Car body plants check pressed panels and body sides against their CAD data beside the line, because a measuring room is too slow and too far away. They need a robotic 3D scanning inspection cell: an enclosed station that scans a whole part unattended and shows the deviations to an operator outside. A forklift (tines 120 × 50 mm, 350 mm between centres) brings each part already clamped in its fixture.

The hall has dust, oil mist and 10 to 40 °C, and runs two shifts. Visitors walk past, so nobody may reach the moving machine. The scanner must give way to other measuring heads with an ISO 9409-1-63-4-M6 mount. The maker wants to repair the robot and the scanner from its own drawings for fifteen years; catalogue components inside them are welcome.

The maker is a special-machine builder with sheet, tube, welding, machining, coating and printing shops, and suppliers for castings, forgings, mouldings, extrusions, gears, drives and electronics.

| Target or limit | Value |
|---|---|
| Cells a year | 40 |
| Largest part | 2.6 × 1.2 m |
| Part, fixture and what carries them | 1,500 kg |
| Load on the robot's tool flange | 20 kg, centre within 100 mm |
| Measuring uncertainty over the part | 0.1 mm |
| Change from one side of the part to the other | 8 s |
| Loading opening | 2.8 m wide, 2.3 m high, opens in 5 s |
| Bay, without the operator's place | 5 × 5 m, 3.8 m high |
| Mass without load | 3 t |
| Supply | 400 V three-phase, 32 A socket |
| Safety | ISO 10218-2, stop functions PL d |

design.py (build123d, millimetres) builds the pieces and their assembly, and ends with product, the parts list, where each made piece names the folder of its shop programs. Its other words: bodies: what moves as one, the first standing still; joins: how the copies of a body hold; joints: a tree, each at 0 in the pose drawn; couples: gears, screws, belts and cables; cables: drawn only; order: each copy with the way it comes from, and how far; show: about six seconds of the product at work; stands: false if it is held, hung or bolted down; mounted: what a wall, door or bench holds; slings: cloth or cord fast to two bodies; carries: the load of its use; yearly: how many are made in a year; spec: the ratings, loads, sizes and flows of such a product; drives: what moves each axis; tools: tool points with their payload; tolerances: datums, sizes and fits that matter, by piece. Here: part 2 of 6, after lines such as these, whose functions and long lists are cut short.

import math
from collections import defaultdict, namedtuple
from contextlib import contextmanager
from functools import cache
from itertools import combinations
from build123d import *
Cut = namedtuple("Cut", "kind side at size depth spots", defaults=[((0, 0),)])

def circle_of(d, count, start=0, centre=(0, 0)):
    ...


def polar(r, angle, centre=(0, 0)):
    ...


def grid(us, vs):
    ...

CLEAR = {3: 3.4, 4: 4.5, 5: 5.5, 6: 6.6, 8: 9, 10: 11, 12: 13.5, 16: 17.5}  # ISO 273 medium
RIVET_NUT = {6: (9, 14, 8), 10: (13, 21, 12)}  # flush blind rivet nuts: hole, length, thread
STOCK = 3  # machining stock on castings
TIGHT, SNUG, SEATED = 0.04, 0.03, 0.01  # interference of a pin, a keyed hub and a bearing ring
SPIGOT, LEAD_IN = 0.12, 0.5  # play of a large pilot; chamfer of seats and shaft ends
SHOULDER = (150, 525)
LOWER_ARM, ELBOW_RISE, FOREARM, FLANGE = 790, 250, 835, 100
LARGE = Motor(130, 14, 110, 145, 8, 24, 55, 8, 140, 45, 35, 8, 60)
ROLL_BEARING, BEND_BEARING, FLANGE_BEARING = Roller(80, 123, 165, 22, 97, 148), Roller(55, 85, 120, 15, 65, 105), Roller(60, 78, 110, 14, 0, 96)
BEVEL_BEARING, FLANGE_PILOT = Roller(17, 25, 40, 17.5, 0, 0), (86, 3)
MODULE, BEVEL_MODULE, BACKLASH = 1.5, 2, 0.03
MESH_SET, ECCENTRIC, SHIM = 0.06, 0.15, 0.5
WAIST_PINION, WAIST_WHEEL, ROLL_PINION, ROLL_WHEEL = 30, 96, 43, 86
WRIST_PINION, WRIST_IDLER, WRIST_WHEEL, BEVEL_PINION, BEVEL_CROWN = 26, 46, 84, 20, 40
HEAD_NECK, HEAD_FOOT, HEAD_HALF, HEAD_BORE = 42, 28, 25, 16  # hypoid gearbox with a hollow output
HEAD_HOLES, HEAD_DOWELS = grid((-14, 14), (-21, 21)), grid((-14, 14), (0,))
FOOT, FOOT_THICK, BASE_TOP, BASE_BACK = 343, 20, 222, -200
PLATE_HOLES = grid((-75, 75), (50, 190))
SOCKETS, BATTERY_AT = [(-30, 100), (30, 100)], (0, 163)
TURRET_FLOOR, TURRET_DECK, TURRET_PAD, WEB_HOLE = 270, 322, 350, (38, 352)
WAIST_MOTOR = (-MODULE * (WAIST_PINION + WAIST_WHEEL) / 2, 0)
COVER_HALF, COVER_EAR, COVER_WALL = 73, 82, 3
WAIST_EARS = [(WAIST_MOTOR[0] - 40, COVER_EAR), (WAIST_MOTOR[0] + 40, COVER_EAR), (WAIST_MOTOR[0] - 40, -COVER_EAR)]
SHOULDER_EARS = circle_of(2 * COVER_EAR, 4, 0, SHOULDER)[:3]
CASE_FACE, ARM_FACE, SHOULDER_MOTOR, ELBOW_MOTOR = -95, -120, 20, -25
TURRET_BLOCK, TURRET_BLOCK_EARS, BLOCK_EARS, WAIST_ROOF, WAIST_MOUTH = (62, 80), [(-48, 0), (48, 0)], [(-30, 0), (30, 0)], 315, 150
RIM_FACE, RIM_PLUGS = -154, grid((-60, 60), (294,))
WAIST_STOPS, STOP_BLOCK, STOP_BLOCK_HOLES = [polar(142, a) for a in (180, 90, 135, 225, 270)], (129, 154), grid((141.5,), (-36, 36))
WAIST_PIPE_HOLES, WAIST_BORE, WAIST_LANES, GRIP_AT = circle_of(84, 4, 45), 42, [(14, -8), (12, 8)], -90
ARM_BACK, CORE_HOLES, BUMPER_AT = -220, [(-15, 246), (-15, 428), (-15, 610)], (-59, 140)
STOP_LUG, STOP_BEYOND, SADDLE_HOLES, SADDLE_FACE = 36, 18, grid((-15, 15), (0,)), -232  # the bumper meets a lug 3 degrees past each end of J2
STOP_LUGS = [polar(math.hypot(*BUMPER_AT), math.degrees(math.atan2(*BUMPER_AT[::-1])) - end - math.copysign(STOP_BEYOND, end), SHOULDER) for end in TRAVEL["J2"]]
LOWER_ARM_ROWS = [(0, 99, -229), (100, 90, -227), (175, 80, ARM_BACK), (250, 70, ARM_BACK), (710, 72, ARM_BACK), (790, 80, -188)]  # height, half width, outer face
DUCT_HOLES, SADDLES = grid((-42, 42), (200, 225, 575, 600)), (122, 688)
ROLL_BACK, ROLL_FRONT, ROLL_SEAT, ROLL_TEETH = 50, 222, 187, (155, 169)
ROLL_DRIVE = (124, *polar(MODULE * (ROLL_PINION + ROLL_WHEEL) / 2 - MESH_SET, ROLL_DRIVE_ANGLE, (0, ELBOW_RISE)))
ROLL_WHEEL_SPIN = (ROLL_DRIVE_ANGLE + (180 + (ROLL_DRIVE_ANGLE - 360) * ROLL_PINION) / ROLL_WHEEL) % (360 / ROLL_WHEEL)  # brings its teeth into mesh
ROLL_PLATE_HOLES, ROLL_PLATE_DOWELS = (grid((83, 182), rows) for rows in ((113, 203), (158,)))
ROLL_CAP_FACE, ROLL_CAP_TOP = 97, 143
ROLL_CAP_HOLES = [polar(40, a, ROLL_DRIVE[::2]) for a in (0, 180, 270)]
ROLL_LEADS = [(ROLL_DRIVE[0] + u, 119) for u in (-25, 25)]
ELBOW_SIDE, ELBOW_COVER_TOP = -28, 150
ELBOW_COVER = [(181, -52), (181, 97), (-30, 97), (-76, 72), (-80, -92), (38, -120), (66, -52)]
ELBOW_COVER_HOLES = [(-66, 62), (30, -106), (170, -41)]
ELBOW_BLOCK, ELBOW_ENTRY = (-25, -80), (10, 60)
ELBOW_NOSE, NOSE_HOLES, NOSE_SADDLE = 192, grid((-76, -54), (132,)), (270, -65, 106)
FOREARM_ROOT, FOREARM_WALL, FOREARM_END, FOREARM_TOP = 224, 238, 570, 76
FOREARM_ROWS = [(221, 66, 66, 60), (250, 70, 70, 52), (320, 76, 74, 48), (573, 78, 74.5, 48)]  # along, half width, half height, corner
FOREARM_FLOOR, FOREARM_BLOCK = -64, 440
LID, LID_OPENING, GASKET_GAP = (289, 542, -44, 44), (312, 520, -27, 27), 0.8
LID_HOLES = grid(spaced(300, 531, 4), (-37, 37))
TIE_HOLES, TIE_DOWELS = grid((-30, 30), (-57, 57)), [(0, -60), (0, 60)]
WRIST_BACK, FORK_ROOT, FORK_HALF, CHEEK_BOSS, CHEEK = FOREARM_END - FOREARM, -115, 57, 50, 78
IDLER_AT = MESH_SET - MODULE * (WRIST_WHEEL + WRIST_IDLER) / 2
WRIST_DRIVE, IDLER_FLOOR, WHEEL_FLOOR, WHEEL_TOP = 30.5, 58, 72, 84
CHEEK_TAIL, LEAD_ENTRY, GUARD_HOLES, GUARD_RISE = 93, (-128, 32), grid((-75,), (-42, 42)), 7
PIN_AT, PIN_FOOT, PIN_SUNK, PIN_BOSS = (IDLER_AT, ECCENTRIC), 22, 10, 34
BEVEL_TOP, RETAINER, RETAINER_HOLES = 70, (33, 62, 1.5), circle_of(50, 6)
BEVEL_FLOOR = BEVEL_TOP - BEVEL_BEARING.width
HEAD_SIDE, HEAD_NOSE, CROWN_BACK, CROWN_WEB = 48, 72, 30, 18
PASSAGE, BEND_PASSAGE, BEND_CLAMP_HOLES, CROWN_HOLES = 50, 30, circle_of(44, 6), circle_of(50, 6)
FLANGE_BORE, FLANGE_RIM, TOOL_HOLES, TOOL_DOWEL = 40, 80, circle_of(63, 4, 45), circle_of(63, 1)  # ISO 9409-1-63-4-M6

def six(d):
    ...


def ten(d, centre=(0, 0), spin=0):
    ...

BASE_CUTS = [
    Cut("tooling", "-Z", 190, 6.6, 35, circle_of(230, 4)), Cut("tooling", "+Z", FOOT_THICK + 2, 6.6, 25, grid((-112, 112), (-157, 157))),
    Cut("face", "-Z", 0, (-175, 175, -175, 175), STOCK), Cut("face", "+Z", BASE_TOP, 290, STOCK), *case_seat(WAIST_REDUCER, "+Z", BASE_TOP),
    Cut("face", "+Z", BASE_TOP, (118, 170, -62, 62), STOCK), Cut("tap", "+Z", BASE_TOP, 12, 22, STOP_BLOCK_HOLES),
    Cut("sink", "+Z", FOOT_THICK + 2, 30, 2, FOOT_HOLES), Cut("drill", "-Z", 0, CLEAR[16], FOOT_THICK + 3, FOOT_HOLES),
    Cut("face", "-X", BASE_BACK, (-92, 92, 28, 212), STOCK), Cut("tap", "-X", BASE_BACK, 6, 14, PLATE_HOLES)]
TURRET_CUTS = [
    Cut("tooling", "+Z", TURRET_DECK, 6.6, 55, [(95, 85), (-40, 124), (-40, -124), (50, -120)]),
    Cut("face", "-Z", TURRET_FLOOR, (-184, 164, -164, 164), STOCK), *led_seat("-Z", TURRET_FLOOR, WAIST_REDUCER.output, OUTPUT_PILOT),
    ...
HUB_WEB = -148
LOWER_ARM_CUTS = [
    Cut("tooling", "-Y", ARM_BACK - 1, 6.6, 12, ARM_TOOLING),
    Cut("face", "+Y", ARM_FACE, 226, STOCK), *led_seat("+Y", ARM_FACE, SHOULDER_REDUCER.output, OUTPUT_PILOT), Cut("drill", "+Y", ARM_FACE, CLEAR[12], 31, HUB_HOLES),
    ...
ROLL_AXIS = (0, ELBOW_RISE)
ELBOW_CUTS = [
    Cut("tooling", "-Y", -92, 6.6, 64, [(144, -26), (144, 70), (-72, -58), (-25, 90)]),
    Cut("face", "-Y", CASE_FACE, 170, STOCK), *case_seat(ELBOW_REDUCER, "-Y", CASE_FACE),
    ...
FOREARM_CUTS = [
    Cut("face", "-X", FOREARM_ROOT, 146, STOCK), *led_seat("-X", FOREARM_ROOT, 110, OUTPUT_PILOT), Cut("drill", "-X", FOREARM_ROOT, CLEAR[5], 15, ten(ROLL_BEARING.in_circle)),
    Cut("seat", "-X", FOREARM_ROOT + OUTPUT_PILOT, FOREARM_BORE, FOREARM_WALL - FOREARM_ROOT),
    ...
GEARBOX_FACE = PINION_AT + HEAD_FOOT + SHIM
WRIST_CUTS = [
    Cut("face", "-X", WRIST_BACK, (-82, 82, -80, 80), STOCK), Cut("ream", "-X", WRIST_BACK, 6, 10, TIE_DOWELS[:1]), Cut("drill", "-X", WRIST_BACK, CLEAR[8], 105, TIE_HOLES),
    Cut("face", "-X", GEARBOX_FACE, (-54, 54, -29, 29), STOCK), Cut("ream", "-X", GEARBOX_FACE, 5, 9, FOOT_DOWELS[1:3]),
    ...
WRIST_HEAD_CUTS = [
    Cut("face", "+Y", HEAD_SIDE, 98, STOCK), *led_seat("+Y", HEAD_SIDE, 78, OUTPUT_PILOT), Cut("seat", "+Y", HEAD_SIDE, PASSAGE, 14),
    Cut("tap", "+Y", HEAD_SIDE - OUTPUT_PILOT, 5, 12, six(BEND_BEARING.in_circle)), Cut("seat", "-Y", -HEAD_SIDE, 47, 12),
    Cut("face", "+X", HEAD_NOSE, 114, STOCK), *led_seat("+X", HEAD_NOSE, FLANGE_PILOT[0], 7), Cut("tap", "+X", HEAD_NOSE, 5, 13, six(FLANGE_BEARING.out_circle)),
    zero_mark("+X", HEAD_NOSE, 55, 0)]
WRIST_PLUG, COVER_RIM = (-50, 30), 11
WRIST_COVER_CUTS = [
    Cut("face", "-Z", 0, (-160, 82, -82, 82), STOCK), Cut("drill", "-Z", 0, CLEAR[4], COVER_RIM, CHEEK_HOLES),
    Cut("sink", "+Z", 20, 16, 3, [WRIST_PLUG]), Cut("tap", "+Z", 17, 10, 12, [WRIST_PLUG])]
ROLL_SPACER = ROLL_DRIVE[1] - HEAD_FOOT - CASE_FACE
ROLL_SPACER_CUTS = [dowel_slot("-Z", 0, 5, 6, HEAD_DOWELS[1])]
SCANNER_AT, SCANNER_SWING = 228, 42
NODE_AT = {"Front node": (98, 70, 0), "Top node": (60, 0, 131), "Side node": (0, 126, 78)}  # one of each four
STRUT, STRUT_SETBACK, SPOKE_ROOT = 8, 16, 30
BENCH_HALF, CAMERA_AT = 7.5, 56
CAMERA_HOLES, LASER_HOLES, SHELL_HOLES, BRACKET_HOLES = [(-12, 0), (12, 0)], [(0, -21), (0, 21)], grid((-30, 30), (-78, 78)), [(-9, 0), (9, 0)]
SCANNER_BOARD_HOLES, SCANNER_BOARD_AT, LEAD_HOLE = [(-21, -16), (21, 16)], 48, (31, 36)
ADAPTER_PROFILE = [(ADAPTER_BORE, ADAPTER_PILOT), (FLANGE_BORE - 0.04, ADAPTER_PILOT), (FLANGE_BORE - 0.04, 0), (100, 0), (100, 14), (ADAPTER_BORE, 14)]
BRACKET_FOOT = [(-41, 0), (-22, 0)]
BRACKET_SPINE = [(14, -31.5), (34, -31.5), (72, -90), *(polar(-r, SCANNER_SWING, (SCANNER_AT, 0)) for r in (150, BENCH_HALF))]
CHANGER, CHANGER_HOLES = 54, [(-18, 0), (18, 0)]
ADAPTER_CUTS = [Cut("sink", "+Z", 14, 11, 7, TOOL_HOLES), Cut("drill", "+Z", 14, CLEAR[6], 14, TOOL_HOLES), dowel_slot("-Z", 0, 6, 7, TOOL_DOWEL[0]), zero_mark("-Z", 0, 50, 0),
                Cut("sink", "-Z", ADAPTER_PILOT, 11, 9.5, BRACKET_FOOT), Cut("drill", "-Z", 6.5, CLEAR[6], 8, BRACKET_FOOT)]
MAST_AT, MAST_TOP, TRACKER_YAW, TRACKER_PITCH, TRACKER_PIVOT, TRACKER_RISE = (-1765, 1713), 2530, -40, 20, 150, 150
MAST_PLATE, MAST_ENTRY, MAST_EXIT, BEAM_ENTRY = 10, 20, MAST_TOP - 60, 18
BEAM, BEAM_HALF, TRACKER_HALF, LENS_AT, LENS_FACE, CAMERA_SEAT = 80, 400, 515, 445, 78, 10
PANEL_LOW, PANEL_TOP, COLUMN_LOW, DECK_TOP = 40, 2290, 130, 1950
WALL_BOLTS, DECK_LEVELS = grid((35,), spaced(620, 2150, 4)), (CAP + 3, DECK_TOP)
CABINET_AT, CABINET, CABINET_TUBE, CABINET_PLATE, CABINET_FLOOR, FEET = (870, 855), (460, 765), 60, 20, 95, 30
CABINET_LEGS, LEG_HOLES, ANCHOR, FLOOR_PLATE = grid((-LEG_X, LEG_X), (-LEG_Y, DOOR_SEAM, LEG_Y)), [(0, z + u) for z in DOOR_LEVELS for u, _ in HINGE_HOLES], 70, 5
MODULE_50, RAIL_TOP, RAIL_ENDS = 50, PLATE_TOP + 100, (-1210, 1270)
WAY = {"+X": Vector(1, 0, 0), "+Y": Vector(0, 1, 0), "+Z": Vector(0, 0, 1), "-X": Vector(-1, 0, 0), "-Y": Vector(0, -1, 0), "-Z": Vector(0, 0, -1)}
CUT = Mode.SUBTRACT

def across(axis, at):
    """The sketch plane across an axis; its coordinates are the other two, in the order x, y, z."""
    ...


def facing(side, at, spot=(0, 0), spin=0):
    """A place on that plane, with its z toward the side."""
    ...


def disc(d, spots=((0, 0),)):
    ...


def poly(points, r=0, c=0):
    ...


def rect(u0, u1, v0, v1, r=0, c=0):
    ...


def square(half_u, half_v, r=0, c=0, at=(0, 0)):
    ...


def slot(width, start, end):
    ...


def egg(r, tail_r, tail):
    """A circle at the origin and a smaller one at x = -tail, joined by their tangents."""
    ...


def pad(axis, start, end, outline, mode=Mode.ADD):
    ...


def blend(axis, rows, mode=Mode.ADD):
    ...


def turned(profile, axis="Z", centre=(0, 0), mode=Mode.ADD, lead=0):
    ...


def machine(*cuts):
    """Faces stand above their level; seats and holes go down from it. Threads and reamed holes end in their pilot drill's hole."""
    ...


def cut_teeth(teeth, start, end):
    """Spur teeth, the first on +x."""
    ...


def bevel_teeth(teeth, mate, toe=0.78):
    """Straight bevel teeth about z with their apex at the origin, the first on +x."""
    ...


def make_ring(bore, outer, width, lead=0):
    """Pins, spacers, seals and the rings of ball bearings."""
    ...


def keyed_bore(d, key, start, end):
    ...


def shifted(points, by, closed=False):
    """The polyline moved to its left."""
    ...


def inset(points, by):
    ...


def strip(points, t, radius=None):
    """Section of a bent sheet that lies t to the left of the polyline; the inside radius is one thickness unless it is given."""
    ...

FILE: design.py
def fold(t, inside, facets):
    """A sheet folded from convex facets (corners of its outer face). Each facet hangs on the first earlier one with which it shares an edge; its other shared edges are seams."""
    facets, inside = [[Vector(*p) for p in f] for f in facets], Vector(*inside)
    edges = [list(zip(f, f[1:] + f[:1])) for f in facets]
    normals = [(n := (f[1] - f[0]).cross(f[2] - f[1]).normalized()) * math.copysign(1, n.dot(inside - f[0])) for f in facets]
    shared = {(i, j): e for i in range(len(facets)) for j in range(i) for e in edges[i] if e in edges[j] or e[::-1] in edges[j]}
    bends = {(i, min(k for m, k in shared if m == i)) for i, _ in shared}

    def inward(k, a, b):
        way = normals[k].cross(b - a).normalized()
        return way * math.copysign(1, way.dot(sum(facets[k], Vector()) / len(facets[k]) - a))

    def clipped(corners, a, way, by):
        d, out = [(p - a).dot(way) - by for p in corners], []
        for p, q, u, v in zip(corners, corners[1:] + corners[:1], d, d[1:] + d[:1]):
            out += [p] * (u >= 0) + [p + (q - p) * (u / (u - v or 1))] * (u * v < 0)
        return out

    outlines, solids = list(facets), []
    for (i, j), (a, b) in shared.items():
        angle = normals[i].get_angle(normals[j])
        back = t * math.tan(math.radians(angle / 2))
        for k in (i, j):
            outlines[k] = clipped(outlines[k], a, inward(k, a, b), 2 * back if (i, j) in bends else back + 0.4)
        if (i, j) in bends:
            along, way = (b - a).normalized(), inward(j, a, b)
            p, q = a + way * 2 * back + along * 4 * t, b + way * 2 * back - along * 4 * t
            section = Face(Wire.make_polygon([p, q, q + normals[j] * t, p + normals[j] * t]))
            solids.append(Solid.revolve(section, angle, Axis(p + normals[j] * 2 * t, normals[j].cross(way))))
    add(solids + [Solid.extrude(Face(Wire.make_polygon(f)), n * t) for f, n in zip(outlines, normals)])


# ---------------------------------------------------------------- arm: castings
def machined(casting, cuts):
    with BuildPart() as part:
        add(casting)
        machine(*cuts)
    return part.part


def round_inside(part, r):
    """Foundry radius in all sharp inside corners so far."""
    sides = defaultdict(list)
    for face in part.faces():
        for edge in face.edges():
            sides[edge].append(face.normal_at(edge @ 0.5))
    fillet([edge for edge, n in sides.items() if n[0].get_angle(n[-1]) > 20 and part.part.is_inside(edge @ 0.5 + (n[0] - n[-1]).normalized() * 0.2)], r)


@cache
def cast_base():
    with BuildPart() as part:
        pad("Z", -STOCK, FOOT_THICK + 2, square(FOOT / 2, FOOT / 2, r=24))
        turned([(0, 20), (332, 20), (330, 34), (304, 200), (294, 214), (268, BASE_TOP + STOCK), (0, BASE_TOP + STOCK)])
        round_inside(part, 6)
        pad("X", BASE_BACK - STOCK, -100, rect(-88, 88, 36, 204, r=12))
        blend("Z", [(165, rect(110, 146, -44, 44, r=8)), (192, rect(110, 158, -53, 53, r=8)), (BASE_TOP + STOCK, rect(110, 157, -52, 52, r=8))])
        turned([(0, -STOCK), (296, -STOCK), (296, 24), (306, 36), (282, 176), (258, 190), (202, 190), (202, 230), (0, 230)], mode=CUT)
        pad("X", BASE_BACK - STOCK, -110, rect(-62, 62, 54, 186, r=12), CUT)
    return part.part


@cache
def cast_turret():
    with BuildPart() as part:
        turned([(0, TURRET_FLOOR - STOCK), (306, TURRET_FLOOR - STOCK), (320, 282), (320, 304), (284, TURRET_DECK), (0, TURRET_DECK)])
        blend("Z", [(285, rect(-180, -20, -98, 98, r=14, c=26)), (TURRET_PAD + STOCK, rect(-172, -20, -94, 94, r=14, c=22))])
        pad("Y", -92, -62, poly([(2, 312), (205, 312), (215, 470), (150, 560), (52, 564), (4, 518)], r=10))
        blend("Z", [(300, rect(70, 200, -88, 24, r=16)), (380, rect(90, 214, -88, 14, r=16)), (480, rect(84, 226, -88, 14, r=16))])
        turned([(0, CASE_FACE - STOCK), (221, CASE_FACE - STOCK), (221, -56), (196, -20), (190, SHOULDER_MOTOR + STOCK), (0, SHOULDER_MOTOR + STOCK)], "Y", SHOULDER)
        pad("Y", ARM_FACE + 3, -62, disc(STOP_LUG, STOP_LUGS))
        pad("Z", WAIST_ROOF, TURRET_DECK + 7, disc(84))
        pad("Y", RIM_FACE - 2, -120, disc(30, RIM_PLUGS))
        pad("X", -125, -55, poly([(-90, 346), (-150, 312), (-150, 302), (-90, 302)], r=3))
        turned([(0, 260), (WAIST_MOUTH - 2 * STOCK, 260), (WAIST_MOUTH - 2 * STOCK, 279), (153, 281), (153, WAIST_ROOF), (60, WAIST_ROOF), (60, 360), (0, 360)], mode=CUT)
        turned([(0, 284), (58, 284), (58, 330), (102, 340), (102, 360), (0, 360)], "Z", WAIST_MOTOR, CUT)
        turned([(0, -100), (174, -100), (174, -52), (102, -14), (102, 30), (0, 30)], "Y", SHOULDER, CUT)
        pad("Y", -100, -50, disc(30, [WEB_HOLE]), CUT)
        pad("X", 60, 184, rect(-62, -6, 328, 410, r=14), CUT)
    return part.part


@cache
def cast_lower_arm():
    inner = ARM_FACE - STOCK
    with BuildPart() as part:
        blend("Z", [(z, rect(-half, half, back, inner, r=20)) for z, half, back in LOWER_ARM_ROWS])
        turned([(0, ARM_FACE + STOCK), (221, ARM_FACE + STOCK), (221, -138), (208, -146), (202, -226), (194, -232), (0, -232)], "Y")
        turned([(0, ARM_FACE + STOCK), (166, ARM_FACE + STOCK), (166, -168), (136, -192), (0, -192)], "Y", (0, LOWER_ARM))
        pad("Y", ARM_FACE + STOCK, inner - 8, disc(44, [BUMPER_AT]))
        pad("Y", HUB_WEB - 2, -240, disc(172), CUT)
        pad("Y", HUB_WEB - 2, -240, rect(-76, 76, 0, 82, r=14), CUT)
        turned([(0, HUB_WEB), (60, HUB_WEB), (54, HUB_WEB - 18), (0, HUB_WEB - 18)], "Y")
        for angle in (0, 120, 240):
            pad("Y", HUB_WEB, HUB_WEB - 14, Rot(0, 0, angle) * rect(20, 98, -5, 5))
        pad("Y", HUB_WEB, HUB_WEB - 20, disc(19, circle_of(88, 3)))
        for z in SADDLES:
            pad("Y", ARM_BACK + 2, SADDLE_FACE, square(22, 16, r=5, at=(0, z)))
        pad("Y", HUB_WEB - 2, -240, disc(108, [(0, LOWER_ARM)]), CUT)
        pad("Y", HUB_WEB - 2, -240, rect(-30, 30, 716, LOWER_ARM, r=8), CUT)
        turned([(0, HUB_WEB), (40, HUB_WEB), (36, HUB_WEB - 12), (0, HUB_WEB - 12)], "Y", (0, LOWER_ARM))
        blend("Z", [(z, rect(10 - half, half - 10, back + 10, inner - 10, r=12)) for z, half, back in (*LOWER_ARM_ROWS[1:4], (700, 72, ARM_BACK))], CUT)
        pad("Y", ARM_FACE, inner - 12, disc(36, CORE_HOLES), CUT)
    return part.part


@cache
def cast_elbow():
    drive = ROLL_DRIVE[::2]
    with BuildPart() as part:
        pad("Y", -92, ELBOW_SIDE, poly([(185, -56), (190, 110), (66, 160), (44, 125), (-62, 125), (-84, 78), (-84, -95), (42, -125), (72, -56)], r=8))
        pad("Y", -80, -40, poly([(162, -44), (164, -32), (175, -30), (178, 100), (68, 100), (66, 136), (50, 117), (-56, 117), (-75, 76), (-72, -86), (37, -114), (64, -44)], r=3), CUT)
        pad("Y", CASE_FACE - STOCK, ELBOW_SIDE - 1, disc(162))
        pad("Y", ELBOW_SIDE, ELBOW_MOTOR + STOCK, disc(124))
        blend("X", [(x, square(w, h, r=10, c=c, at=ROLL_AXIS)) for x, w, h, c in ((ROLL_BACK, 86, 94, 42), (58, 92, 100, 44), (176, 92, 100, 44), (ROLL_FRONT + STOCK, 90, 90, 52))])
        pad("Y", -90, 35, rect(70, 194, 100, 200, r=10))
        pad("Y", CASE_FACE - STOCK, -60, rect(75, 190, 105, 211, r=8))
        pad("Y", 30, ROLL_CAP_FACE + STOCK, square(46, 46, r=6, c=14, at=drive))
        pad("Z", 120, 131, disc(22, [(-42, -60), (22, -60)]))
        turned([(0, -100), (116, -100), (116, -48), (108, -45), (72, -45), (72, -20), (0, -20)], "Y", mode=CUT)
        pad("X", 64, 172, square(82, 88, r=8, c=40, at=ROLL_AXIS), CUT)
        pad("X", 170, 230, disc(136, [ROLL_AXIS]), CUT)
        pad("X", ROLL_SEAT + STOCK, 230, disc(ROLL_BEARING.outer - 2 * STOCK, [ROLL_AXIS]), CUT)
        pad("X", 45, 70, disc(62, [ROLL_AXIS]), CUT)
        pad("Y", -100, -70, rect(90, 175, 120, 198, r=6), CUT)
        pad("Y", -80, 22, rect(80, 178, 114, 198, r=6), CUT)
        pad("Y", 0, 105, square(34, 34, r=6, at=drive), CUT)
        pad("Y", -80, ELBOW_SIDE, rect(88, 158, -40, 84, r=14), CUT)
        pad("Y", -42, ELBOW_SIDE, disc(20, [(6, -95)]), CUT)
    return part.part


@cache
def cast_forearm():
    with BuildPart() as part:
        blend("X", [(x, square(w, h, r)) for x, w, h, r in FOREARM_ROWS])
        blend("Z", [(56, rect(256, 548, -52, 52, r=12)), (FOREARM_TOP + STOCK, rect(288, 543, -45, 45, r=10))])
        round_inside(part, 4)
        blend("X", [(x, square(w, h, r)) for x, w, h, r in ((FOREARM_WALL, 60, 60, 50), (320, 70, 66, 42), (532, 71, 66, 42), (544, 72, 50, 30), (575, 72, 50, 30))], CUT)
        pad("X", FOREARM_ROOT - STOCK, FOREARM_WALL, disc(PASSAGE), CUT)
        pad("Z", FOREARM_FLOOR - 4, FOREARM_FLOOR, square(40, 13, r=5, at=(FOREARM_BLOCK, 0)))
        pad("Z", 50, 90, rect(*LID_OPENING, r=12), CUT)
    return part.part


@cache
def cast_wrist_body():
    with BuildPart() as part:
        blend("X", [(WRIST_BACK - STOCK, square(77.5, 74.5, 48)), (-200, square(77.5, 73, 44)), (-110, square(77.5, 68, 30)), (0, square(77.5, 72, 24))])
        pad("Y", -CHEEK - STOCK, CHEEK + STOCK, egg(74.5, 63, CHEEK_TAIL))
        pad("Z", -90, 90, rect(FORK_ROOT, 100, -FORK_HALF, FORK_HALF, r=3), CUT)
        for s in (1, -1):
            pad("Y", s * CHEEK_BOSS, s * (FORK_HALF + 1), disc(132))
            pad("Y", s * CHEEK_BOSS, s * (FORK_HALF + 1), rect(FORK_ROOT - 2, 0, -9, 9))
            pad("Y", s * (IDLER_FLOOR - 5), s * (FORK_HALF + 1), disc(86, [(IDLER_AT, 0)]))
            pad("Y", s * PIN_BOSS, s * (FORK_HALF + 1), disc(31, [(IDLER_AT, 0)]))
            pad("Y", s * PIN_BOSS, s * (FORK_HALF + 1), rect(FORK_ROOT - 2, IDLER_AT, -9, 9))
            pad("Y", s * (WHEEL_FLOOR + STOCK), s * 90, disc(126), CUT)
            pad("Y", s * (IDLER_FLOOR + STOCK), s * 90, disc(68, [(IDLER_AT, 0)]), CUT)
            pad("Y", s * (WHEEL_FLOOR + STOCK), s * 90, rect(IDLER_AT, 0, -13, 13), CUT)
        pad("X", WRIST_BACK - STOCK, GEARBOX_FACE + 1, square(72, 45, r=20), CUT)
        pad("X", GEARBOX_FACE - STOCK, FORK_ROOT, square(52, 27, r=9))
        turned([(0, CHEEK_BOSS), (92, CHEEK_BOSS), (92, FORK_HALF + STOCK), (114, FORK_HALF + STOCK), (114, 90), (0, 90)], "Y", mode=CUT)
        round_inside(part, 2)
        with BuildPart(mode=CUT):  # cored out between the ribs of the tie screws
            blend("X", [(WRIST_BACK + 16, square(71.5, 68, 42)), (-147, square(71.5, 64, 31))])
            for y, z in TIE_HOLES:
                pad("X", WRIST_BACK, FORK_ROOT, square(9, 20, r=8, at=(y, 1.18 * z)), CUT)
            pad("X", -150, FORK_ROOT - 12, square(18, 62, r=8))
            for s in (1, -1):
                pad("X", -150, FORK_ROOT - 12, square(9, 56, r=8, at=(51 * s, 0)))
    return part.part


@cache
def cast_wrist_head():
    with BuildPart() as part:
        pad("X", 0, HEAD_NOSE, disc(108))
        pad("Y", -HEAD_SIDE, HEAD_SIDE, square(80, 60), Mode.INTERSECT)
        turned([(0, -HEAD_SIDE), (102, -HEAD_SIDE), (112, 6 - HEAD_SIDE), (112, HEAD_SIDE - 6), (102, HEAD_SIDE), (94, HEAD_SIDE), (94, HEAD_SIDE + STOCK), (0, HEAD_SIDE + STOCK)], "Y")
        pad("X", HEAD_NOSE - 4, HEAD_NOSE + STOCK, disc(FLANGE_BEARING.outer))
        turned([(0, -34), (56, -34), (85, -18), (85, HEAD_NOSE - 6), (80, HEAD_NOSE - 4), (80, 80), (0, 80)], "X", mode=CUT)
        turned([(0, -60), (41, -60), (41, -38), (84, -38), (94, -33), (94, 31), (84, 36), (44, 36), (44, 60), (0, 60)], "Y", mode=CUT)
    return part.part


@cache
def cast_wrist_cover():
    with BuildPart() as part:
        blend("Z", [(-STOCK, egg(74.5, 63, CHEEK_TAIL)), (COVER_RIM, egg(74.2, 62.5, CHEEK_TAIL))])
        blend("Z", [(COVER_RIM, egg(66.5, 54, CHEEK_TAIL)), (20, egg(54, 50, CHEEK_TAIL))])
        turned([(0, 19), (96, 19), (84, 24), (0, 24)])
        blend("Z", [(z, egg(r, tail, CHEEK_TAIL)) for z, r, tail in ((-STOCK, 66, 53.5), (6.5, 65.5, 53), (15.5, 52, 47))], CUT)
        turned([(0, 15), (76, 15), (66, 19.5), (0, 19.5)], mode=CUT)
        turned([(0, 8), (22, 8), (24, 18), (0, 18)], "Z", WRIST_PLUG)
        round_inside(part, 2)
    return part.part


def make_base():
    return machined(cast_base(), BASE_CUTS)


def make_turret():
    return machined(cast_turret(), TURRET_CUTS)


def make_lower_arm():
    return machined(cast_lower_arm(), LOWER_ARM_CUTS)


def make_elbow():
    return machined(cast_elbow(), ELBOW_CUTS)


def make_forearm():
    return machined(cast_forearm(), FOREARM_CUTS)


def make_wrist_body():
    return machined(cast_wrist_body(), WRIST_CUTS)


def make_wrist_head():
    return machined(cast_wrist_head(), WRIST_HEAD_CUTS)


def make_wrist_cover():
    return machined(cast_wrist_cover(), WRIST_COVER_CUTS)


# ---------------------------------------------------------------- arm: gears, hubs and shafts
def tip(teeth):
    return MODULE * (teeth + 2)


# Turned profiles: (diameter, z)
WAIST_PINION_BORE, SHANK, IDLER_BORE = LARGE.shaft - SNUG, HEAD_BORE + SNUG, 35 - SEATED
WAIST_PINION_PROFILE = [(WAIST_PINION_BORE, 0), (36, 0), (36, 24), (tip(WAIST_PINION), 24), (tip(WAIST_PINION), 46), (WAIST_PINION_BORE, 46)]
PINION_SHANK = [(0, -32), (SHANK, -32), (SHANK, 0)]
ROLL_PINION_PROFILE = [*PINION_SHANK, (26, 0), (26, 5), (tip(ROLL_PINION), 5), (tip(ROLL_PINION), 19), (0, 19)]
WRIST_PINION_PROFILE = [*PINION_SHANK, (26, 0), (26, 3), (tip(WRIST_PINION), 3), (tip(WRIST_PINION), 14), (0, 14)]
ROLL_WHEEL_PROFILE = [(55, 0), (tip(ROLL_WHEEL), 0), (tip(ROLL_WHEEL), 14), (110, 14), (110, 32), (79.97, 32), (79.97, 38), (55, 38)]
ROLL_HUB_PROFILE = [(PASSAGE, -5), (79.97, -5), (79.97, 0), (110 - SPIGOT, 0), (110 - SPIGOT, 17), (PASSAGE, 17)]
ROLL_PIPE_PROFILE = [(PASSAGE, 0), (55 + 2 * TIGHT, 0), (55 + 2 * TIGHT, 126), (PASSAGE, 126)]
SEAL_RING_PROFILE = [(130, 0), (164.8, 0), (164.8, 13), (130, 13)]
IDLER_PROFILE = [(IDLER_BORE, 0), (tip(WRIST_IDLER), 0), (tip(WRIST_IDLER), 25), (IDLER_BORE, 25), (IDLER_BORE, 15), (31, 15), (31, 10), (IDLER_BORE, 10)]
PIN_ROOT, PIN_SEAT, PIN_TOP, PIN_WASHER = PIN_FOOT - 0.02, 17 + SEATED / 2, 26, (6.6, 22, 2)
PIN_BLANK = PIN_SEAT + 2 * ECCENTRIC + 0.2  # the bearings' seat is ground off centre out of this
IDLER_PIN_PROFILE = [(0, -PIN_SUNK), (PIN_ROOT, -PIN_SUNK), (PIN_ROOT, 1), (PIN_BLANK, 1), (PIN_BLANK, PIN_TOP), (0, PIN_TOP)]
WAIST_PIPE = 122
WAIST_PIPE_PROFILE = [(50, -5), (96, -5), (96, 0), (71.9, 0), (71.9, 2), (48, 2), (48, WAIST_PIPE), (WAIST_BORE, WAIST_PIPE), (WAIST_BORE, 3), (WAIST_BORE + 2, -2)]
BEND_HUB_PROFILE = [(BEND_PASSAGE, 0), (77.96, 0), (77.96, 11), (54.97, 11), (54.97, 20.9), (BEND_PASSAGE, 20.9)]  # ends 0.1 short of the gear, so that the two clamp the bearing
BEND_WHEEL_PROFILE = [(BEND_PASSAGE, -5), (54.97, -5), (54.97, 0), (80, 0), (80, 2), (tip(WRIST_WHEEL), 2), (tip(WRIST_WHEEL), 12), (BEND_PASSAGE, 12)]
FLANGE_WHEEL_PROFILE = [(15, -2), (24, -2), (24, 2), (tip(WRIST_WHEEL), 2), (tip(WRIST_WHEEL), 12), (15, 12)]
FLANGE_SHOULDER, CROWN_SEAT = HEAD_NOSE + FLANGE_BEARING.width, CROWN_BACK - 2
FLANGE_TAIL = CROWN_SEAT + 0.3  # the flange ends short of the crown, so that crown and spacer clamp the bearing
FLANGE_PROFILE = [(FLANGE_BORE, FLANGE_TAIL), (60 - SNUG, FLANGE_TAIL), (60 - SNUG, HEAD_NOSE - 2), (60 + SNUG, HEAD_NOSE), (60 + SNUG, FLANGE_SHOULDER), (75, FLANGE_SHOULDER),
                  (75, FLANGE_SHOULDER + 1), (FLANGE_RIM, FLANGE_SHOULDER + 1), (FLANGE_RIM, FLANGE), (FLANGE_BORE, FLANGE)]
CROWN_SPACER_PROFILE = [(60.2, CROWN_BACK), (68, CROWN_BACK), (68, HEAD_NOSE), (60.2, HEAD_NOSE)]
ROLL_HOLES, SEAL_HOLES = (ten(d) for d in ROLL_BEARING[4:])
ROLL_WHEEL_CUTS = [Cut("tap", "+Z", 32, 5, 13, ten(ROLL_BEARING.in_circle, spin=-ROLL_WHEEL_SPIN))]
ROLL_HUB_CUTS = [Cut("drill", "+Z", 17, CLEAR[5], 17, ROLL_HOLES)]
SEAL_RING_CUTS = [Cut("sink", "+Z", 13, 9.5, 6, SEAL_HOLES), Cut("drill", "+Z", 13, CLEAR[5], 13, SEAL_HOLES)]
WAIST_PIPE_CUTS = [Cut("drill", "-Z", -5, CLEAR[4], 5.5, WAIST_PIPE_HOLES)]
BEND_HUB_CUTS = [Cut("sink", "+Z", 11, 9.5, 5.5, six(BEND_BEARING.in_circle)), Cut("drill", "+Z", 11, CLEAR[5], 11, six(BEND_BEARING.in_circle)), Cut("tap", "+Z", 20.9, 5, 15, BEND_CLAMP_HOLES)]
BEND_WHEEL_CUTS = [Cut("sink", "+Z", 12, 9.5, 5.5, BEND_CLAMP_HOLES), Cut("drill", "+Z", 12, CLEAR[5], 17, BEND_CLAMP_HOLES),
                   Cut("drill", "+Z", 12, 14, 10.2, circle_of(96, 14))]
FLANGE_WHEEL_CUTS = [Cut("drill", "+Z", 12, 20, 10.5, circle_of(88, 10) + circle_of(47, 5, 18))]
IDLER_CUTS = [Cut("drill", "+Z", 25, 7, 25.5, circle_of(50, 12))]
IDLER_PIN_CUTS = [Cut("drill", "+Z", PIN_TOP, CLEAR[6], PIN_TOP + PIN_SUNK), Cut("slot", "+Z", PIN_TOP, 3, 2, [(0, -12), (0, 12)])]  # a driver in the slot sets the mesh
FLANGE_CUTS = [Cut("tap", "+Z", FLANGE, 6, 10.5, TOOL_HOLES), Cut("ream", "+Z", FLANGE, 6, 7, TOOL_DOWEL), Cut("tap", "-Z", FLANGE_TAIL, 4, 12, CROWN_HOLES)]
KEYWAY = (5, 3, 26)  # DIN 6885: width, depth, length
KEYWAY_CUTS = [Cut("slot", "+X", SHANK / 2, *KEYWAY[:2], [(0, PINION_SHANK[0][1] + z) for z in (-4, KEYWAY[2] - KEYWAY[0] / 2)])]


def lathe_work(profile, cuts=(), teeth=0):
    with BuildPart() as part:
        turned(profile, lead=LEAD_IN)
        machine(*cuts)
        if teeth:
            cut_teeth(teeth, *(z for d, z in profile if d == tip(teeth)))
    return part.part


def make_j1_pinion():
    with BuildPart() as part:
        add(lathe_work(WAIST_PINION_PROFILE, teeth=WAIST_PINION))
        keyed_bore(WAIST_PINION_BORE, LARGE.key, 0, 46)
    return part.part


def make_j4_pinion():
    return lathe_work(ROLL_PINION_PROFILE, KEYWAY_CUTS, ROLL_PINION)


def make_wrist_pinion():
    return lathe_work(WRIST_PINION_PROFILE, KEYWAY_CUTS, WRIST_PINION)


def make_j4_ring_gear():
    return lathe_work(ROLL_WHEEL_PROFILE, ROLL_WHEEL_CUTS, ROLL_WHEEL)


def make_j4_hub():
    return lathe_work(ROLL_HUB_PROFILE, ROLL_HUB_CUTS)


def make_j4_pipe():
    return lathe_work(ROLL_PIPE_PROFILE)


def make_j4_seal_ring():
    return lathe_work(SEAL_RING_PROFILE, SEAL_RING_CUTS)


def make_wrist_idler():
    return lathe_work(IDLER_PROFILE, IDLER_CUTS, WRIST_IDLER)


def make_idler_pin():
    with BuildPart() as part:
        add(lathe_work(IDLER_PIN_PROFILE, IDLER_PIN_CUTS))
        turned([(PIN_SEAT, 1), (PIN_FOOT, 1), (PIN_FOOT, PIN_TOP), (PIN_SEAT, PIN_TOP)], centre=(ECCENTRIC, 0), mode=CUT)
    return part.part


def make_j1_pipe():
    """Turns with the turret, and keeps the cables off the fast centre gear."""
    return lathe_work(WAIST_PIPE_PROFILE, WAIST_PIPE_CUTS)


def make_bevel_retainer():
    return plate("Z", 0, RETAINER[2], disc(RETAINER[1]), disc(RETAINER[0]), disc(CLEAR[3], RETAINER_HOLES))


def make_gearbox_shim():
    return plate("Z", 0, SHIM, square(21, 27, r=4), disc(CLEAR[5], HEAD_HOLES + HEAD_DOWELS))


def make_j5_hub():
    return lathe_work(BEND_HUB_PROFILE, BEND_HUB_CUTS)


def make_j5_ring_gear():
    return lathe_work(BEND_WHEEL_PROFILE, BEND_WHEEL_CUTS, WRIST_WHEEL)


def make_j6_wheel():
    with BuildPart() as part:
        add(lathe_work(FLANGE_WHEEL_PROFILE, FLANGE_WHEEL_CUTS, WRIST_WHEEL))
        keyed_bore(15, 5, -2, 12)
    return part.part


def make_tool_flange():
    return lathe_work(FLANGE_PROFILE, FLANGE_CUTS)


def make_crown_spacer():
    return lathe_work(CROWN_SPACER_PROFILE)


def make_bevel_pinion():
    with BuildPart() as part:
        turned([(0, 32.2), (27.8, 32.2), (35.4, 41), (33, 43), (22, 43), (22, BEVEL_FLOOR), (BEVEL_BEARING.bore + SEATED, BEVEL_FLOOR), (BEVEL_BEARING.bore + SEATED, BEVEL_TOP - 0.5),
                (15, BEVEL_TOP - 0.5), (15, WHEEL_TOP - 1), (12, WHEEL_TOP - 1), (12, 93), (0, 93)])
        pad("Z", BEVEL_TOP + 1, WHEEL_TOP - 1, rect(4.4, 9, -2.5, 2.5), CUT)
        bevel_teeth(BEVEL_PINION, BEVEL_CROWN)
    return part.part


def make_wheel_key():
    with BuildPart() as part:
        pad("Z", BEVEL_TOP + 1, WHEEL_TOP - 1, rect(4.4, 9.4, -2.5, 2.5))
    return part.part


def make_bevel_crown():
    with BuildPart() as part:
        turned([(FLANGE_BORE, CROWN_WEB), (59, CROWN_WEB), (60.8, 17.5), (77.6, 22.3), (76, CROWN_BACK), (FLANGE_BORE, CROWN_BACK)])
        bevel_teeth(BEVEL_CROWN, BEVEL_PINION)
        pad("Z", CROWN_WEB, CROWN_BACK, disc(CLEAR[4], CROWN_HOLES), CUT)
        pad("Z", CROWN_SEAT, CROWN_BACK, disc(FLANGE_BEARING.bore), CUT)
    return part.part


# ---------------------------------------------------------------- arm: covers and fittings
def ears(axis, at, spots):
    pad(axis, at, at + 6, disc(22, spots))
    pad(axis, at, at + 6, disc(CLEAR[5], spots), CUT)


def make_j1_cover():
    with BuildPart() as part:
        ears("Z", TURRET_PAD, WAIST_EARS)
        for wall, mode in ((0, Mode.ADD), (COVER_WALL, CUT)):
            rows = [(TURRET_PAD, COVER_HALF, 28), (400, COVER_HALF, 28), (420, COVER_HALF - 1, 42), (608 - wall, COVER_HALF - 3, 44), (616 - wall, COVER_HALF - 11, 38)]
            blend("Z", [(z, square(half - wall, half - wall, r - wall, at=WAIST_MOTOR)) for z, half, r in rows], mode)
            pad("Z", 600, 648 - wall, square(36 - wall, 36 - wall, r=5, c=12, at=WAIST_MOTOR), mode)
            pad("X", -116 + wall, -66 - wall, poly([(-40, 425 + wall), (-112 + wall, 425 + wall), (-112 + wall, 510), (-88 + wall, 558 - wall), (-40, 558 - wall)], r=5), mode)
        pad("X", -40, -15, rect(-24, 24, 556, 580, r=11), CUT)  # motor leads
    return part.part


def make_j2_cover():
    with BuildPart() as part:
        ears("Y", SHOULDER_MOTOR, SHOULDER_EARS)
        for wall, mode in ((0, Mode.ADD), (COVER_WALL, CUT)):
            rows = [(SHOULDER_MOTOR, COVER_HALF + 2, 34), (60, COVER_HALF + 2, 34), (222 - wall, COVER_HALF - 2, 44), (232 - wall, 52, 34), (250 - wall, 48, 32)]
            blend("Y", [(y, square(half - wall, half - wall, r - wall, at=SHOULDER)) for y, half, r in rows], mode)
            pad("Y", 110 + wall, 160 - wall, rect(102 + wall, 198 - wall, 372 - wall, 480, r=6), mode)  # lead duct
    return part.part

def make_j3_cover():
    def skin(wall):
        rows = [(ELBOW_SIDE, wall), (ELBOW_COVER_TOP - 10 - wall / 2, wall), (ELBOW_COVER_TOP - wall, 9 + wall / 2)]
        blend("Y", [(y, poly(inset(ELBOW_COVER, by), r=12)) for y, by in rows])

    posts = ELBOW_COVER_HOLES
    with BuildPart() as part:
        skin(0)
        with BuildPart(mode=CUT):
            skin(COVER_WALL)
            pad("Y", ELBOW_SIDE, ELBOW_COVER_TOP, disc(24, posts), CUT)
        pad("Y", ELBOW_COVER_TOP - 1, ELBOW_COVER_TOP, slot(2, (66, -52), (100, 97)), CUT)  # seam between the motor's hood and the lead box
        machine(Cut("drill", "+Y", ELBOW_SIDE + 6, CLEAR[5], 6, posts), Cut("sink", "+Y", ELBOW_COVER_TOP, 11, ELBOW_COVER_TOP - ELBOW_SIDE - 6, posts))
        pad("X", 170, 190, disc(30, [ELBOW_ENTRY]), CUT)
        pad("X", 170, 190, rect(ELBOW_SIDE, ELBOW_ENTRY[0], ELBOW_ENTRY[1] - 8.5, ELBOW_ENTRY[1] + 8.5), CUT)
        for (x, y), half in (*((at, 4) for at in ROLL_LEADS), ((27, 44), 13)):  # open to the rim, so that the cover comes off with the cables in place
            pad("Z", 90, 100, rect(x - half, x + half, ELBOW_SIDE - 20, y + half + 2, r=half - 1), CUT)
    return part.part


def make_j4_cover():
    drive = ROLL_DRIVE[::2]
    with BuildPart() as part:
        blend("Y", [(y, square(half, half, r=6, c=14, at=drive)) for y, half in ((ROLL_CAP_FACE, 46), (ROLL_CAP_TOP - 3, 46), (ROLL_CAP_TOP, 44))])
        pad("Y", ROLL_CAP_FACE, ROLL_CAP_TOP - COVER_WALL, square(34, 34, r=6, at=drive), CUT)
        pad("Y", ROLL_CAP_FACE, ROLL_CAP_TOP, disc(CLEAR[4], ROLL_CAP_HOLES), CUT)
        pad("Z", 105, 130, disc(12, ROLL_LEADS), CUT)
    return part.part


def make_j4_plate():
    holes, dowels = ([(ROLL_DRIVE[0] + u, ROLL_DRIVE[2] + v) for u, v in spots] for spots in (HEAD_HOLES, HEAD_DOWELS))
    return plate("Y", CASE_FACE - 8, CASE_FACE, rect(75, 190, 105, 211, r=8), disc(CLEAR[5], ROLL_PLATE_HOLES + holes), disc(5, ROLL_PLATE_DOWELS + dowels))


def spacer_blank():
    return plate("Z", 0, ROLL_SPACER, square(HEAD_HALF, 30), disc(CLEAR[5], HEAD_HOLES), disc(5, HEAD_DOWELS))


def make_j4_spacer():
    return machined(spacer_blank(), ROLL_SPACER_CUTS)


def make_forearm_lid():
    return plate("Z", 0, 3, rect(*LID, r=10), disc(CLEAR[4], LID_HOLES))


def make_lid_gasket():
    return plate("Z", 0, 1, rect(*LID, r=10), disc(CLEAR[4], LID_HOLES), rect(*LID_OPENING, r=12))


def make_lead_guard():
    """Keeps the scanner's lead out of the J5 teeth."""
    return plate("Z", 0, 1, egg(60, 49.5, CHEEK_TAIL), disc(BEND_PASSAGE - 2), disc(CLEAR[4], GUARD_HOLES), disc(PIN_WASHER[1] + 2, [(IDLER_AT, 0)]),
                 disc(28, [WRIST_PLUG, (LEAD_ENTRY[0], -LEAD_ENTRY[1])]))


def make_harness_saddle():
    with BuildPart() as part:
        pad("Y", -7, 7, rect(-10, 10, 0, 18.5, r=3))
        pad("Z", 0, 2, square(20, 7, r=3))
        pad("Y", -7, 7, rect(-8, 8, -8, 16.5, r=7), CUT)
        pad("Z", 0, 2, disc(CLEAR[4], [(x, 0) for x, _ in SADDLE_HOLES]), CUT)
    return part.part


def make_arm_duct():
    with BuildPart() as part:
        pad("Z", 150, 660, strip([(-52, ARM_BACK), (-30, ARM_BACK), (-30, ARM_BACK - 32), (30, ARM_BACK - 32), (30, ARM_BACK), (52, ARM_BACK)], -2))
        for start, end in ((150, 185), (615, 660)):
            pad("Z", start, end, square(60, 8, at=(0, ARM_BACK)), CUT)
        for x in (-56, 56):
            pad("Y", ARM_BACK - 2, ARM_BACK, square(10, 160, r=4, at=(x, 400)), CUT)
        pad("Y", ARM_BACK - 2, ARM_BACK, disc(CLEAR[5], DUCT_HOLES), CUT)
    return part.part


def make_harness_bracket():
    x, y, z = NOSE_SADDLE
    with BuildPart() as part:
        pad("Y", y - 20, y + 20, strip([(ELBOW_NOSE, 142), (ELBOW_NOSE, z), (x + 24, z)], 4))
        pad("X", ELBOW_NOSE, ELBOW_NOSE + 4, disc(CLEAR[5], NOSE_HOLES), CUT)
        pad("Z", z, z + 4, disc(4, [(x + u, y) for u, _ in SADDLE_HOLES]), CUT)
    return part.part


def make_stop_block():
    half = [(48, 0), (48, 16), (24, 16), (8, 30), (8, TURRET_FLOOR - BASE_TOP - 3)]
    return machined(plate("X", *STOP_BLOCK, poly(half + [(-y, z) for y, z in half[::-1]])), [Cut("drill", "+Z", 16, CLEAR[12], 16, STOP_BLOCK_HOLES)])


def make_connector_plate():
    with BuildPart() as part:
        pad("X", BASE_BACK - 4, BASE_BACK, rect(-86, 86, 38, 202, r=10))
        pad("X", BASE_BACK - 4, BASE_BACK, disc(CLEAR[6], PLATE_HOLES), CUT)
        for y, z in SOCKETS:
            pad("X", BASE_BACK - 4, BASE_BACK, square(16, 26, r=3, at=(y, z)), CUT)
            pad("X", BASE_BACK - 4, BASE_BACK, disc(4, [(y, z - 35), (y, z + 35)]), CUT)
        pad("X", BASE_BACK - 4, BASE_BACK, square(36, 18, r=3, at=BATTERY_AT), CUT)
        pad("X", BASE_BACK - 4, BASE_BACK, disc(4, grid((-46, 46), BATTERY_AT[1:])), CUT)
    return part.part


def make_grip_bracket():
    with BuildPart() as part:
        pad("Y", -30, 30, strip([(BASE_BACK, 58), (GRIP_AT, 58), (GRIP_AT, 130)], 3))
        pad("X", GRIP_AT - 3, GRIP_AT, disc(WAIST_BORE, [(0, SOCKETS[0][1])]), CUT)
    return part.part


def make_twin_grommet(hole, lanes, bead=0):
    """One in the base and one on the J1 pipe grip the two cables, which twist between them; a third shuts the forearm."""
    with BuildPart() as part:
        add(make_grommet(hole, 0, bead))
        for d, at in lanes:
            pad("Z", -6, 3, disc(d, [(-at, 0)]), CUT)
    return part.part


def make_base_socket():
    with BuildPart() as part:
        pad("Z", 0, 4, square(21, 40, r=4))
        pad("Z", 4, 28, square(19, 29, r=5))
        pad("Z", 14, 28, square(16, 26, c=4), CUT)
        pad("Z", -16, 0, square(15, 25, r=3))
        pad("Z", 0, 4, disc(CLEAR[4], [(0, -35), (0, 35)]), CUT)
    return part.part


def make_base_plug():
    with BuildPart() as part:
        pad("Z", 14, 28, square(15.9, 25.9, c=4))
        blend("Z", [(28, square(19, 29, r=5)), (58, square(18, 28, r=6)), (68, square(15, 16, r=10))])
        turned([(0, 68), (26, 68), (26, 78), (20, 84), (0, 84)])
    return part.part


def make_battery_box():
    with BuildPart() as part:
        pad("Z", 0, 4, square(53, 21, r=4))
        pad("Z", 4, 9, square(38, 19, r=4))
        pad("Z", -128, 0, square(35.5, 17.5, r=3))
        pad("Z", 0, 4, disc(CLEAR[4], [(-46, 0), (46, 0)]), CUT)
    return part.part


def make_bumper():
    with BuildPart() as part:
        turned([(11, 0), (42, 0), (42, 20), (18, 20), (18, 8), (11, 8)], lead=1)
    return part.part


# ---------------------------------------------------------------- plates and sections
def plate(axis, start, end, outline, *openings):
    with BuildPart() as part:
        pad(axis, start, end, outline)
        for opening in openings:
            pad(axis, start, end, opening, CUT)
    return part.part


def box_tube(w, h, wall, start, end, *cuts):
    return machined(plate("Z", start, end, square(w / 2, h / 2, 2 * wall), square(w / 2 - wall, h / 2 - wall, wall)), cuts)


@cache
def slotted_section(cells):
    """Fixture extrusion of one or two cells along y, with 8 mm T-slots."""
    half, centres = MODULE_50 / 2, [(0, MODULE_50 * (k - (cells - 1) / 2)) for k in range(cells)]
    side = [(half + 1, 4.1), (half - 3, 4.1), (half - 3, 9), (half - 6, 9), (half - 10, 5)]
    groove = poly(side + [(u, -v) for u, v in side[::-1]])
    with BuildSketch() as sketch:
        RectangleRounded(MODULE_50, cells * MODULE_50, 3)
        add([Pos(*c) * Rot(0, 0, a) * groove for c in centres for a in (0, 180)] + [Pos(*centres[0]) * Rot(0, 0, -90) * groove, Pos(*centres[-1]) * Rot(0, 0, 90) * groove], mode=CUT)
        with Locations(*centres):
            Circle(5.1, mode=CUT)
            with GridLocations(34, 34, 2, 2):
                Rectangle(10, 10, mode=CUT)
    return sketch.sketch


def slotted(cells, start, end, *cuts):
    return machined(plate("Z", start, end, slotted_section(cells)), cuts)


def rod(d, start, end, mode=Mode.ADD):
    way = Vector(end) - Vector(start)
    extrude(Plane(start, z_dir=way) * disc(d), way.length, mode=mode)


def make_foot(high, d):
    with BuildPart() as part:
        turned([(0, 0), (d, 0), (d, 4), (d / 3, 9), (d / 3, high - 4), (d, high - 4), (d, high), (0, high)])
    return part.part


def make_wall_foot():
    with BuildPart() as part:  # the lug takes an M8 floor anchor
        add(make_foot(PANEL_LOW, 30))
        pad("Z", 0, 4, rect(0, 54, -11, 11, r=8))
        pad("Z", 0, 4, disc(CLEAR[8], [(43, 0)]), CUT)
    return part.part


def make_anchor_foot():
    with BuildPart() as part:  # the lug takes an M12 floor anchor
        add(make_foot(FEET, 78))
        pad("Z", 0, 8, rect(0, ANCHOR + 20, -24, 24, r=14))
        pad("Z", 0, 8, disc(CLEAR[12], [(ANCHOR, 0)]), CUT)
    return part.part


def inward(at):
    """The diagonal from a leg toward the middle of its frame."""
    return math.degrees(math.atan2(-math.copysign(1, at[1]), -math.copysign(1, at[0])))


def make_board(outline, holes, *openings):
    return plate("Z", 0, 1.6, outline, disc(3.2, holes), *openings)


# ---------------------------------------------------------------- scanner
HALF_TURNS = [Rot(0, 0, 0), Rot(180, 0, 0), Rot(0, 180, 0), Rot(0, 0, 180)]
CAGE = [(turn * Pos(at)).position for at in NODE_AT.values() for turn in HALF_TURNS]
SPANS = [(a, b) for a, b in combinations(CAGE, 2) if (a - b).length < 180 and min(abs(a.X), abs(b.X)) < 90]  # open before the laser and round the bracket
STRUT_LENGTHS = sorted({round((a - b).length - 2 * STRUT_SETBACK - 1) for a, b in SPANS})
SPOKE_WAY, SPOKE_END = Vector(NODE_AT["Side node"]).normalized(), round(Vector(NODE_AT["Side node"]).length) - 4
TARGET_SEATS = [Rot(0, 0, angle) * Pos(20.4, 0, 2.2) * Rot(0, 75, 0) for angle in range(0, 360, 72)]
KNEE, HEEL = map(Vector, BRACKET_SPINE[2:4])
CHANGER_SEAT = Plane((KNEE + HEEL) / 2, HEEL - KNEE, (HEEL - KNEE).cross(WAY["+Z"])).offset(16)


def make_node(name):
    at = Vector(NODE_AT[name])
    with BuildPart() as puck:
        turned([(0, -17), (30, -17), (44, -8), (46, -3), (40, 8), (30, 8), (28, 3), (12, 3), (10, 7), (0, 7)])
        for angle in range(0, 360, 72):
            pad("Z", 3, 6.5, Rot(0, 0, angle) * rect(4, 16, -0.8, 0.8))
        for seat in TARGET_SEATS:
            extrude(Plane(seat) * disc(8.4), 4, mode=CUT)
    with BuildPart() as part:
        add(Plane(at, z_dir=at).location * puck.part)
        for other in [b if (a - at).length < 1 else a for a, b in SPANS if min((a - at).length, (b - at).length) < 1]:
            way = (other - at).normalized()
            with BuildSketch(Plane(at + way * STRUT_SETBACK, way * at.dot(way) - at, way)):
                with Locations((10, 0)):
                    SlotCenterToCenter(20, STRUT + 0.1)
            extrude(amount=20, mode=CUT)
        if name == "Side node":
            rod(STRUT + 0.1, SPOKE_WAY * 100, SPOKE_WAY * SPOKE_END, CUT)
    return part.part


def make_strut(length):
    return make_ring(STRUT - 2, STRUT, length)


def make_optical_bench():
    cameras = [(u, v + z) for u, v in CAMERA_HOLES for z in (-CAMERA_AT, CAMERA_AT)]
    with BuildPart() as part:
        pad("X", -BENCH_HALF, BENCH_HALF, square(38, 86, r=10))
        machine(Cut("drill", "+X", BENCH_HALF, CLEAR[4], 15, cameras + LASER_HOLES + SHELL_HOLES), Cut("drill", "+X", BENCH_HALF, CLEAR[6], 15, BRACKET_HOLES),
                Cut("drill", "+X", BENCH_HALF, 8, 15, [LEAD_HOLE]), Cut("tap", "-X", -BENCH_HALF, 3, 9, [(u, SCANNER_BOARD_AT - v) for u, v in SCANNER_BOARD_HOLES]))
        for turn in HALF_TURNS:
            rod(STRUT + 0.1, (turn * Pos(SPOKE_WAY * SPOKE_ROOT)).position, (turn * Pos(SPOKE_WAY * 60)).position, CUT)
    return part.part


def make_scanner_shell():
    with BuildPart() as part:
        for wall, mode in ((0, Mode.ADD), (2.5, CUT)):
            blend("X", [(x, square(w - wall, h - wall, r - wall)) for x, w, h, r in ((BENCH_HALF, 38, 86, 10), (24, 38, 86, 12), (58, 31, 83, 24), (72 - wall, 25, 80, 23))], mode)
            for z in (-CAMERA_AT, CAMERA_AT):
                turned([(0, 60), (45 - 2 * wall, 60), (43 - 2 * wall, 80), (37 - 2 * wall, 92), (0, 92)], "X", (0, z), mode)
        pad("X", BENCH_HALF, 23.5, disc(13, SHELL_HOLES))
        pad("X", BENCH_HALF, 21.5, disc(3.1, SHELL_HOLES), CUT)
        pad("X", 60, 80, square(13, 20, r=5), CUT)
    return part.part


def make_scanner_back():
    holes = [h for h in SHELL_HOLES if h[1] > 0]
    with BuildPart() as part:
        for wall, mode in ((0, Mode.ADD), (2.5, CUT)):
            blend("X", [(x, rect(wall - w, w - wall, 12 + wall, h - wall, 10 - wall)) for x, w, h in ((-BENCH_HALF, 38, 86), (-26, 37, 84), (wall - 40, 27, 72))], mode)
        pad("X", -BENCH_HALF, -14, disc(14, holes))
        machine(Cut("drill", "-X", -12, CLEAR[4], 5, holes), Cut("sink", "-X", -45, 9, 33, holes))
        pad("X", -45, -30, disc(9, [(-8, 33), (8, 33)]), CUT)
    return part.part


def make_camera():
    with BuildPart() as part:
        pad("Z", 0, 40, square(17, 15, c=3))
        turned([(0, 40), (26, 40), (26, 50), (30, 50), (30, 82), (24, 82), (22, 79), (0, 80)])
        pad("Z", 0, 8, disc(4, CAMERA_HOLES), CUT)
    return part.part


def make_laser_projector():
    with BuildPart() as part:
        pad("Z", 0, 55, square(17, 27, c=3))
        pad("Z", 55, 64, square(12, 19, r=5))
        pad("Z", 0, 8, square(18, 8), CUT)
        pad("Z", 0, 8, disc(4, LASER_HOLES), CUT)
        pad("Z", 62, 64, disc(9, [(0, -11), (0, 0), (0, 11)]), CUT)
    return part.part


def make_scanner_adapter():
    return lathe_work(ADAPTER_PROFILE, ADAPTER_CUTS)


def make_scanner_bracket():
    with BuildPart() as part:
        with BuildSketch(across("Z", -10)) as outline:
            add(poly(shifted(BRACKET_SPINE, -16) + shifted(BRACKET_SPINE, 16)[::-1]))
            fillet([v for v in outline.vertices() if 15 < v.X < 180], 14)
            with Locations((50, -56), (63, -76), (94, -95), polar(-120, SCANNER_SWING, (SCANNER_AT, 0))):
                Circle(6, mode=CUT)
        extrude(amount=20)
        machine(Cut("tap", "-X", 14, 6, 14, BRACKET_FOOT))
        end = Plane(Pos(*BRACKET_SPINE[-1]) * Rot(0, 0, SCANNER_SWING) * facing("+X", 0))
        for d, depth in ((6, 18), (5, 20)):
            extrude(end * disc(d, BRACKET_HOLES), -depth, mode=CUT)
            extrude(CHANGER_SEAT * disc(d, CHANGER_HOLES), 4 - depth, mode=CUT)
    return part.part


def make_changer_head():
    with BuildPart() as part:
        turned([(0, 0), (CHANGER, 0), (CHANGER, 16), (22, 16), (22, 26), (16, 32), (0, 32)], lead=1)
        machine(Cut("sink", "+Z", 16, 11, 7, CHANGER_HOLES), Cut("drill", "+Z", 16, CLEAR[6], 16, CHANGER_HOLES))
    return part.part


def make_changer_plate():
    with BuildPart() as part:
        turned([(0, 0), (CHANGER, 0), (CHANGER, 28), (22.1, 28), (22.1, 10), (0, 10)], lead=1)
        machine(Cut("sink", "+Z", 28, 9, 8, CHANGER_HOLES), Cut("drill", "+Z", 28, CLEAR[4], 28, CHANGER_HOLES), Cut("drill", "-Y", -CHANGER / 2, 4, 8, grid((-12, 0, 12), (14,))))
    return part.part


def make_scanner_board():
    return make_board(square(26, 21, r=3), SCANNER_BOARD_HOLES)


def make_tapping_screw(d, length):
    with BuildPart() as part:
        turned([(0, -length), (0.8, -length), (d, 0.8 * d - length), (d, 0), (1.9 * d, 0), (1.9 * d, 0.45 * d), (1.2 * d, 0.8 * d), (0, 0.8 * d)])
    return part.part


# ---------------------------------------------------------------- tracker
def make_mast():
    return box_tube(60, 60, 3, DECK_LEVELS[0], MAST_TOP, Cut("drill", "+X", 30, MAST_ENTRY, 3, [(0, MAST_EXIT)]))  # both decks of its column hold it


def make_mast_plate():
    return plate("Z", 0, MAST_PLATE, square(40, 40, r=6), disc(10))


def make_tilt_head():
    top = Plane(Pos(0, 0, TRACKER_PIVOT) * Rot(0, TRACKER_PITCH, 0))
    with BuildPart() as part:
        pad("Z", -MAST_PLATE, 0, disc(10))
        blend("Z", [(0, square(42, 42, c=12)), (70, square(46, 44, c=12)), (TRACKER_PIVOT - 20, square(30, 34, c=8))])
        pad("Y", -36, 36, disc(76, [(0, TRACKER_PIVOT)]))
        turned([(0, 36), (14, 36), (14, 48), (44, 48), (44, 70), (0, 70)], "Y", (0, TRACKER_PIVOT), lead=3)
        turned([(0, 30), (14, 30), (14, 54), (44, 54), (44, 76), (0, 76)], "X", (0, 90), lead=3)
        for outline, start, end in ((square(20, 24, c=5), 20, 78), (square(36, 45, r=8), 78, TRACKER_RISE - 58), (disc(10), 78, TRACKER_RISE - 19)):
            extrude(top.offset(start) * outline, end - start)
    return part.part


def make_tracker_beam():
    return machined(plate("Z", -BEAM_HALF, BEAM_HALF, disc(BEAM), disc(BEAM - 8)), [Cut("drill", "+Y", BEAM / 2, RIVET_NUT[10][0], 7), Cut("drill", "-X", -BEAM / 2, BEAM_ENTRY, 7)])


def make_camera_seat():
    """Welded into the beam's end, so that metal and not the pod carries the camera."""
    half = [(BEAM_HALF - 20, 34), (BEAM_HALF, 34), (BEAM_HALF, 38), (BEAM_HALF + 12, 38), (LENS_AT - 18, 16), (LENS_AT + 22, 16)]
    return plate("X", 0, CAMERA_SEAT, poly(half + [(y, -z) for y, z in half[::-1]]), disc(CLEAR[4], [(LENS_AT + u, v) for u, v in CAMERA_HOLES]))


def tracker_shell(rows):
    for wall, mode in ((0, Mode.ADD), (2.5, CUT)):
        ends = {rows[0][0]: wall, rows[-1][0]: -wall}
        blend("Y", [(y + ends.get(y, 0), rect(1.3 * wall - back, front - 1.3 * wall, 1.3 * wall - high, high - 1.3 * wall, r=8, c=c - wall)) for y, back, front, high, c in rows], mode)
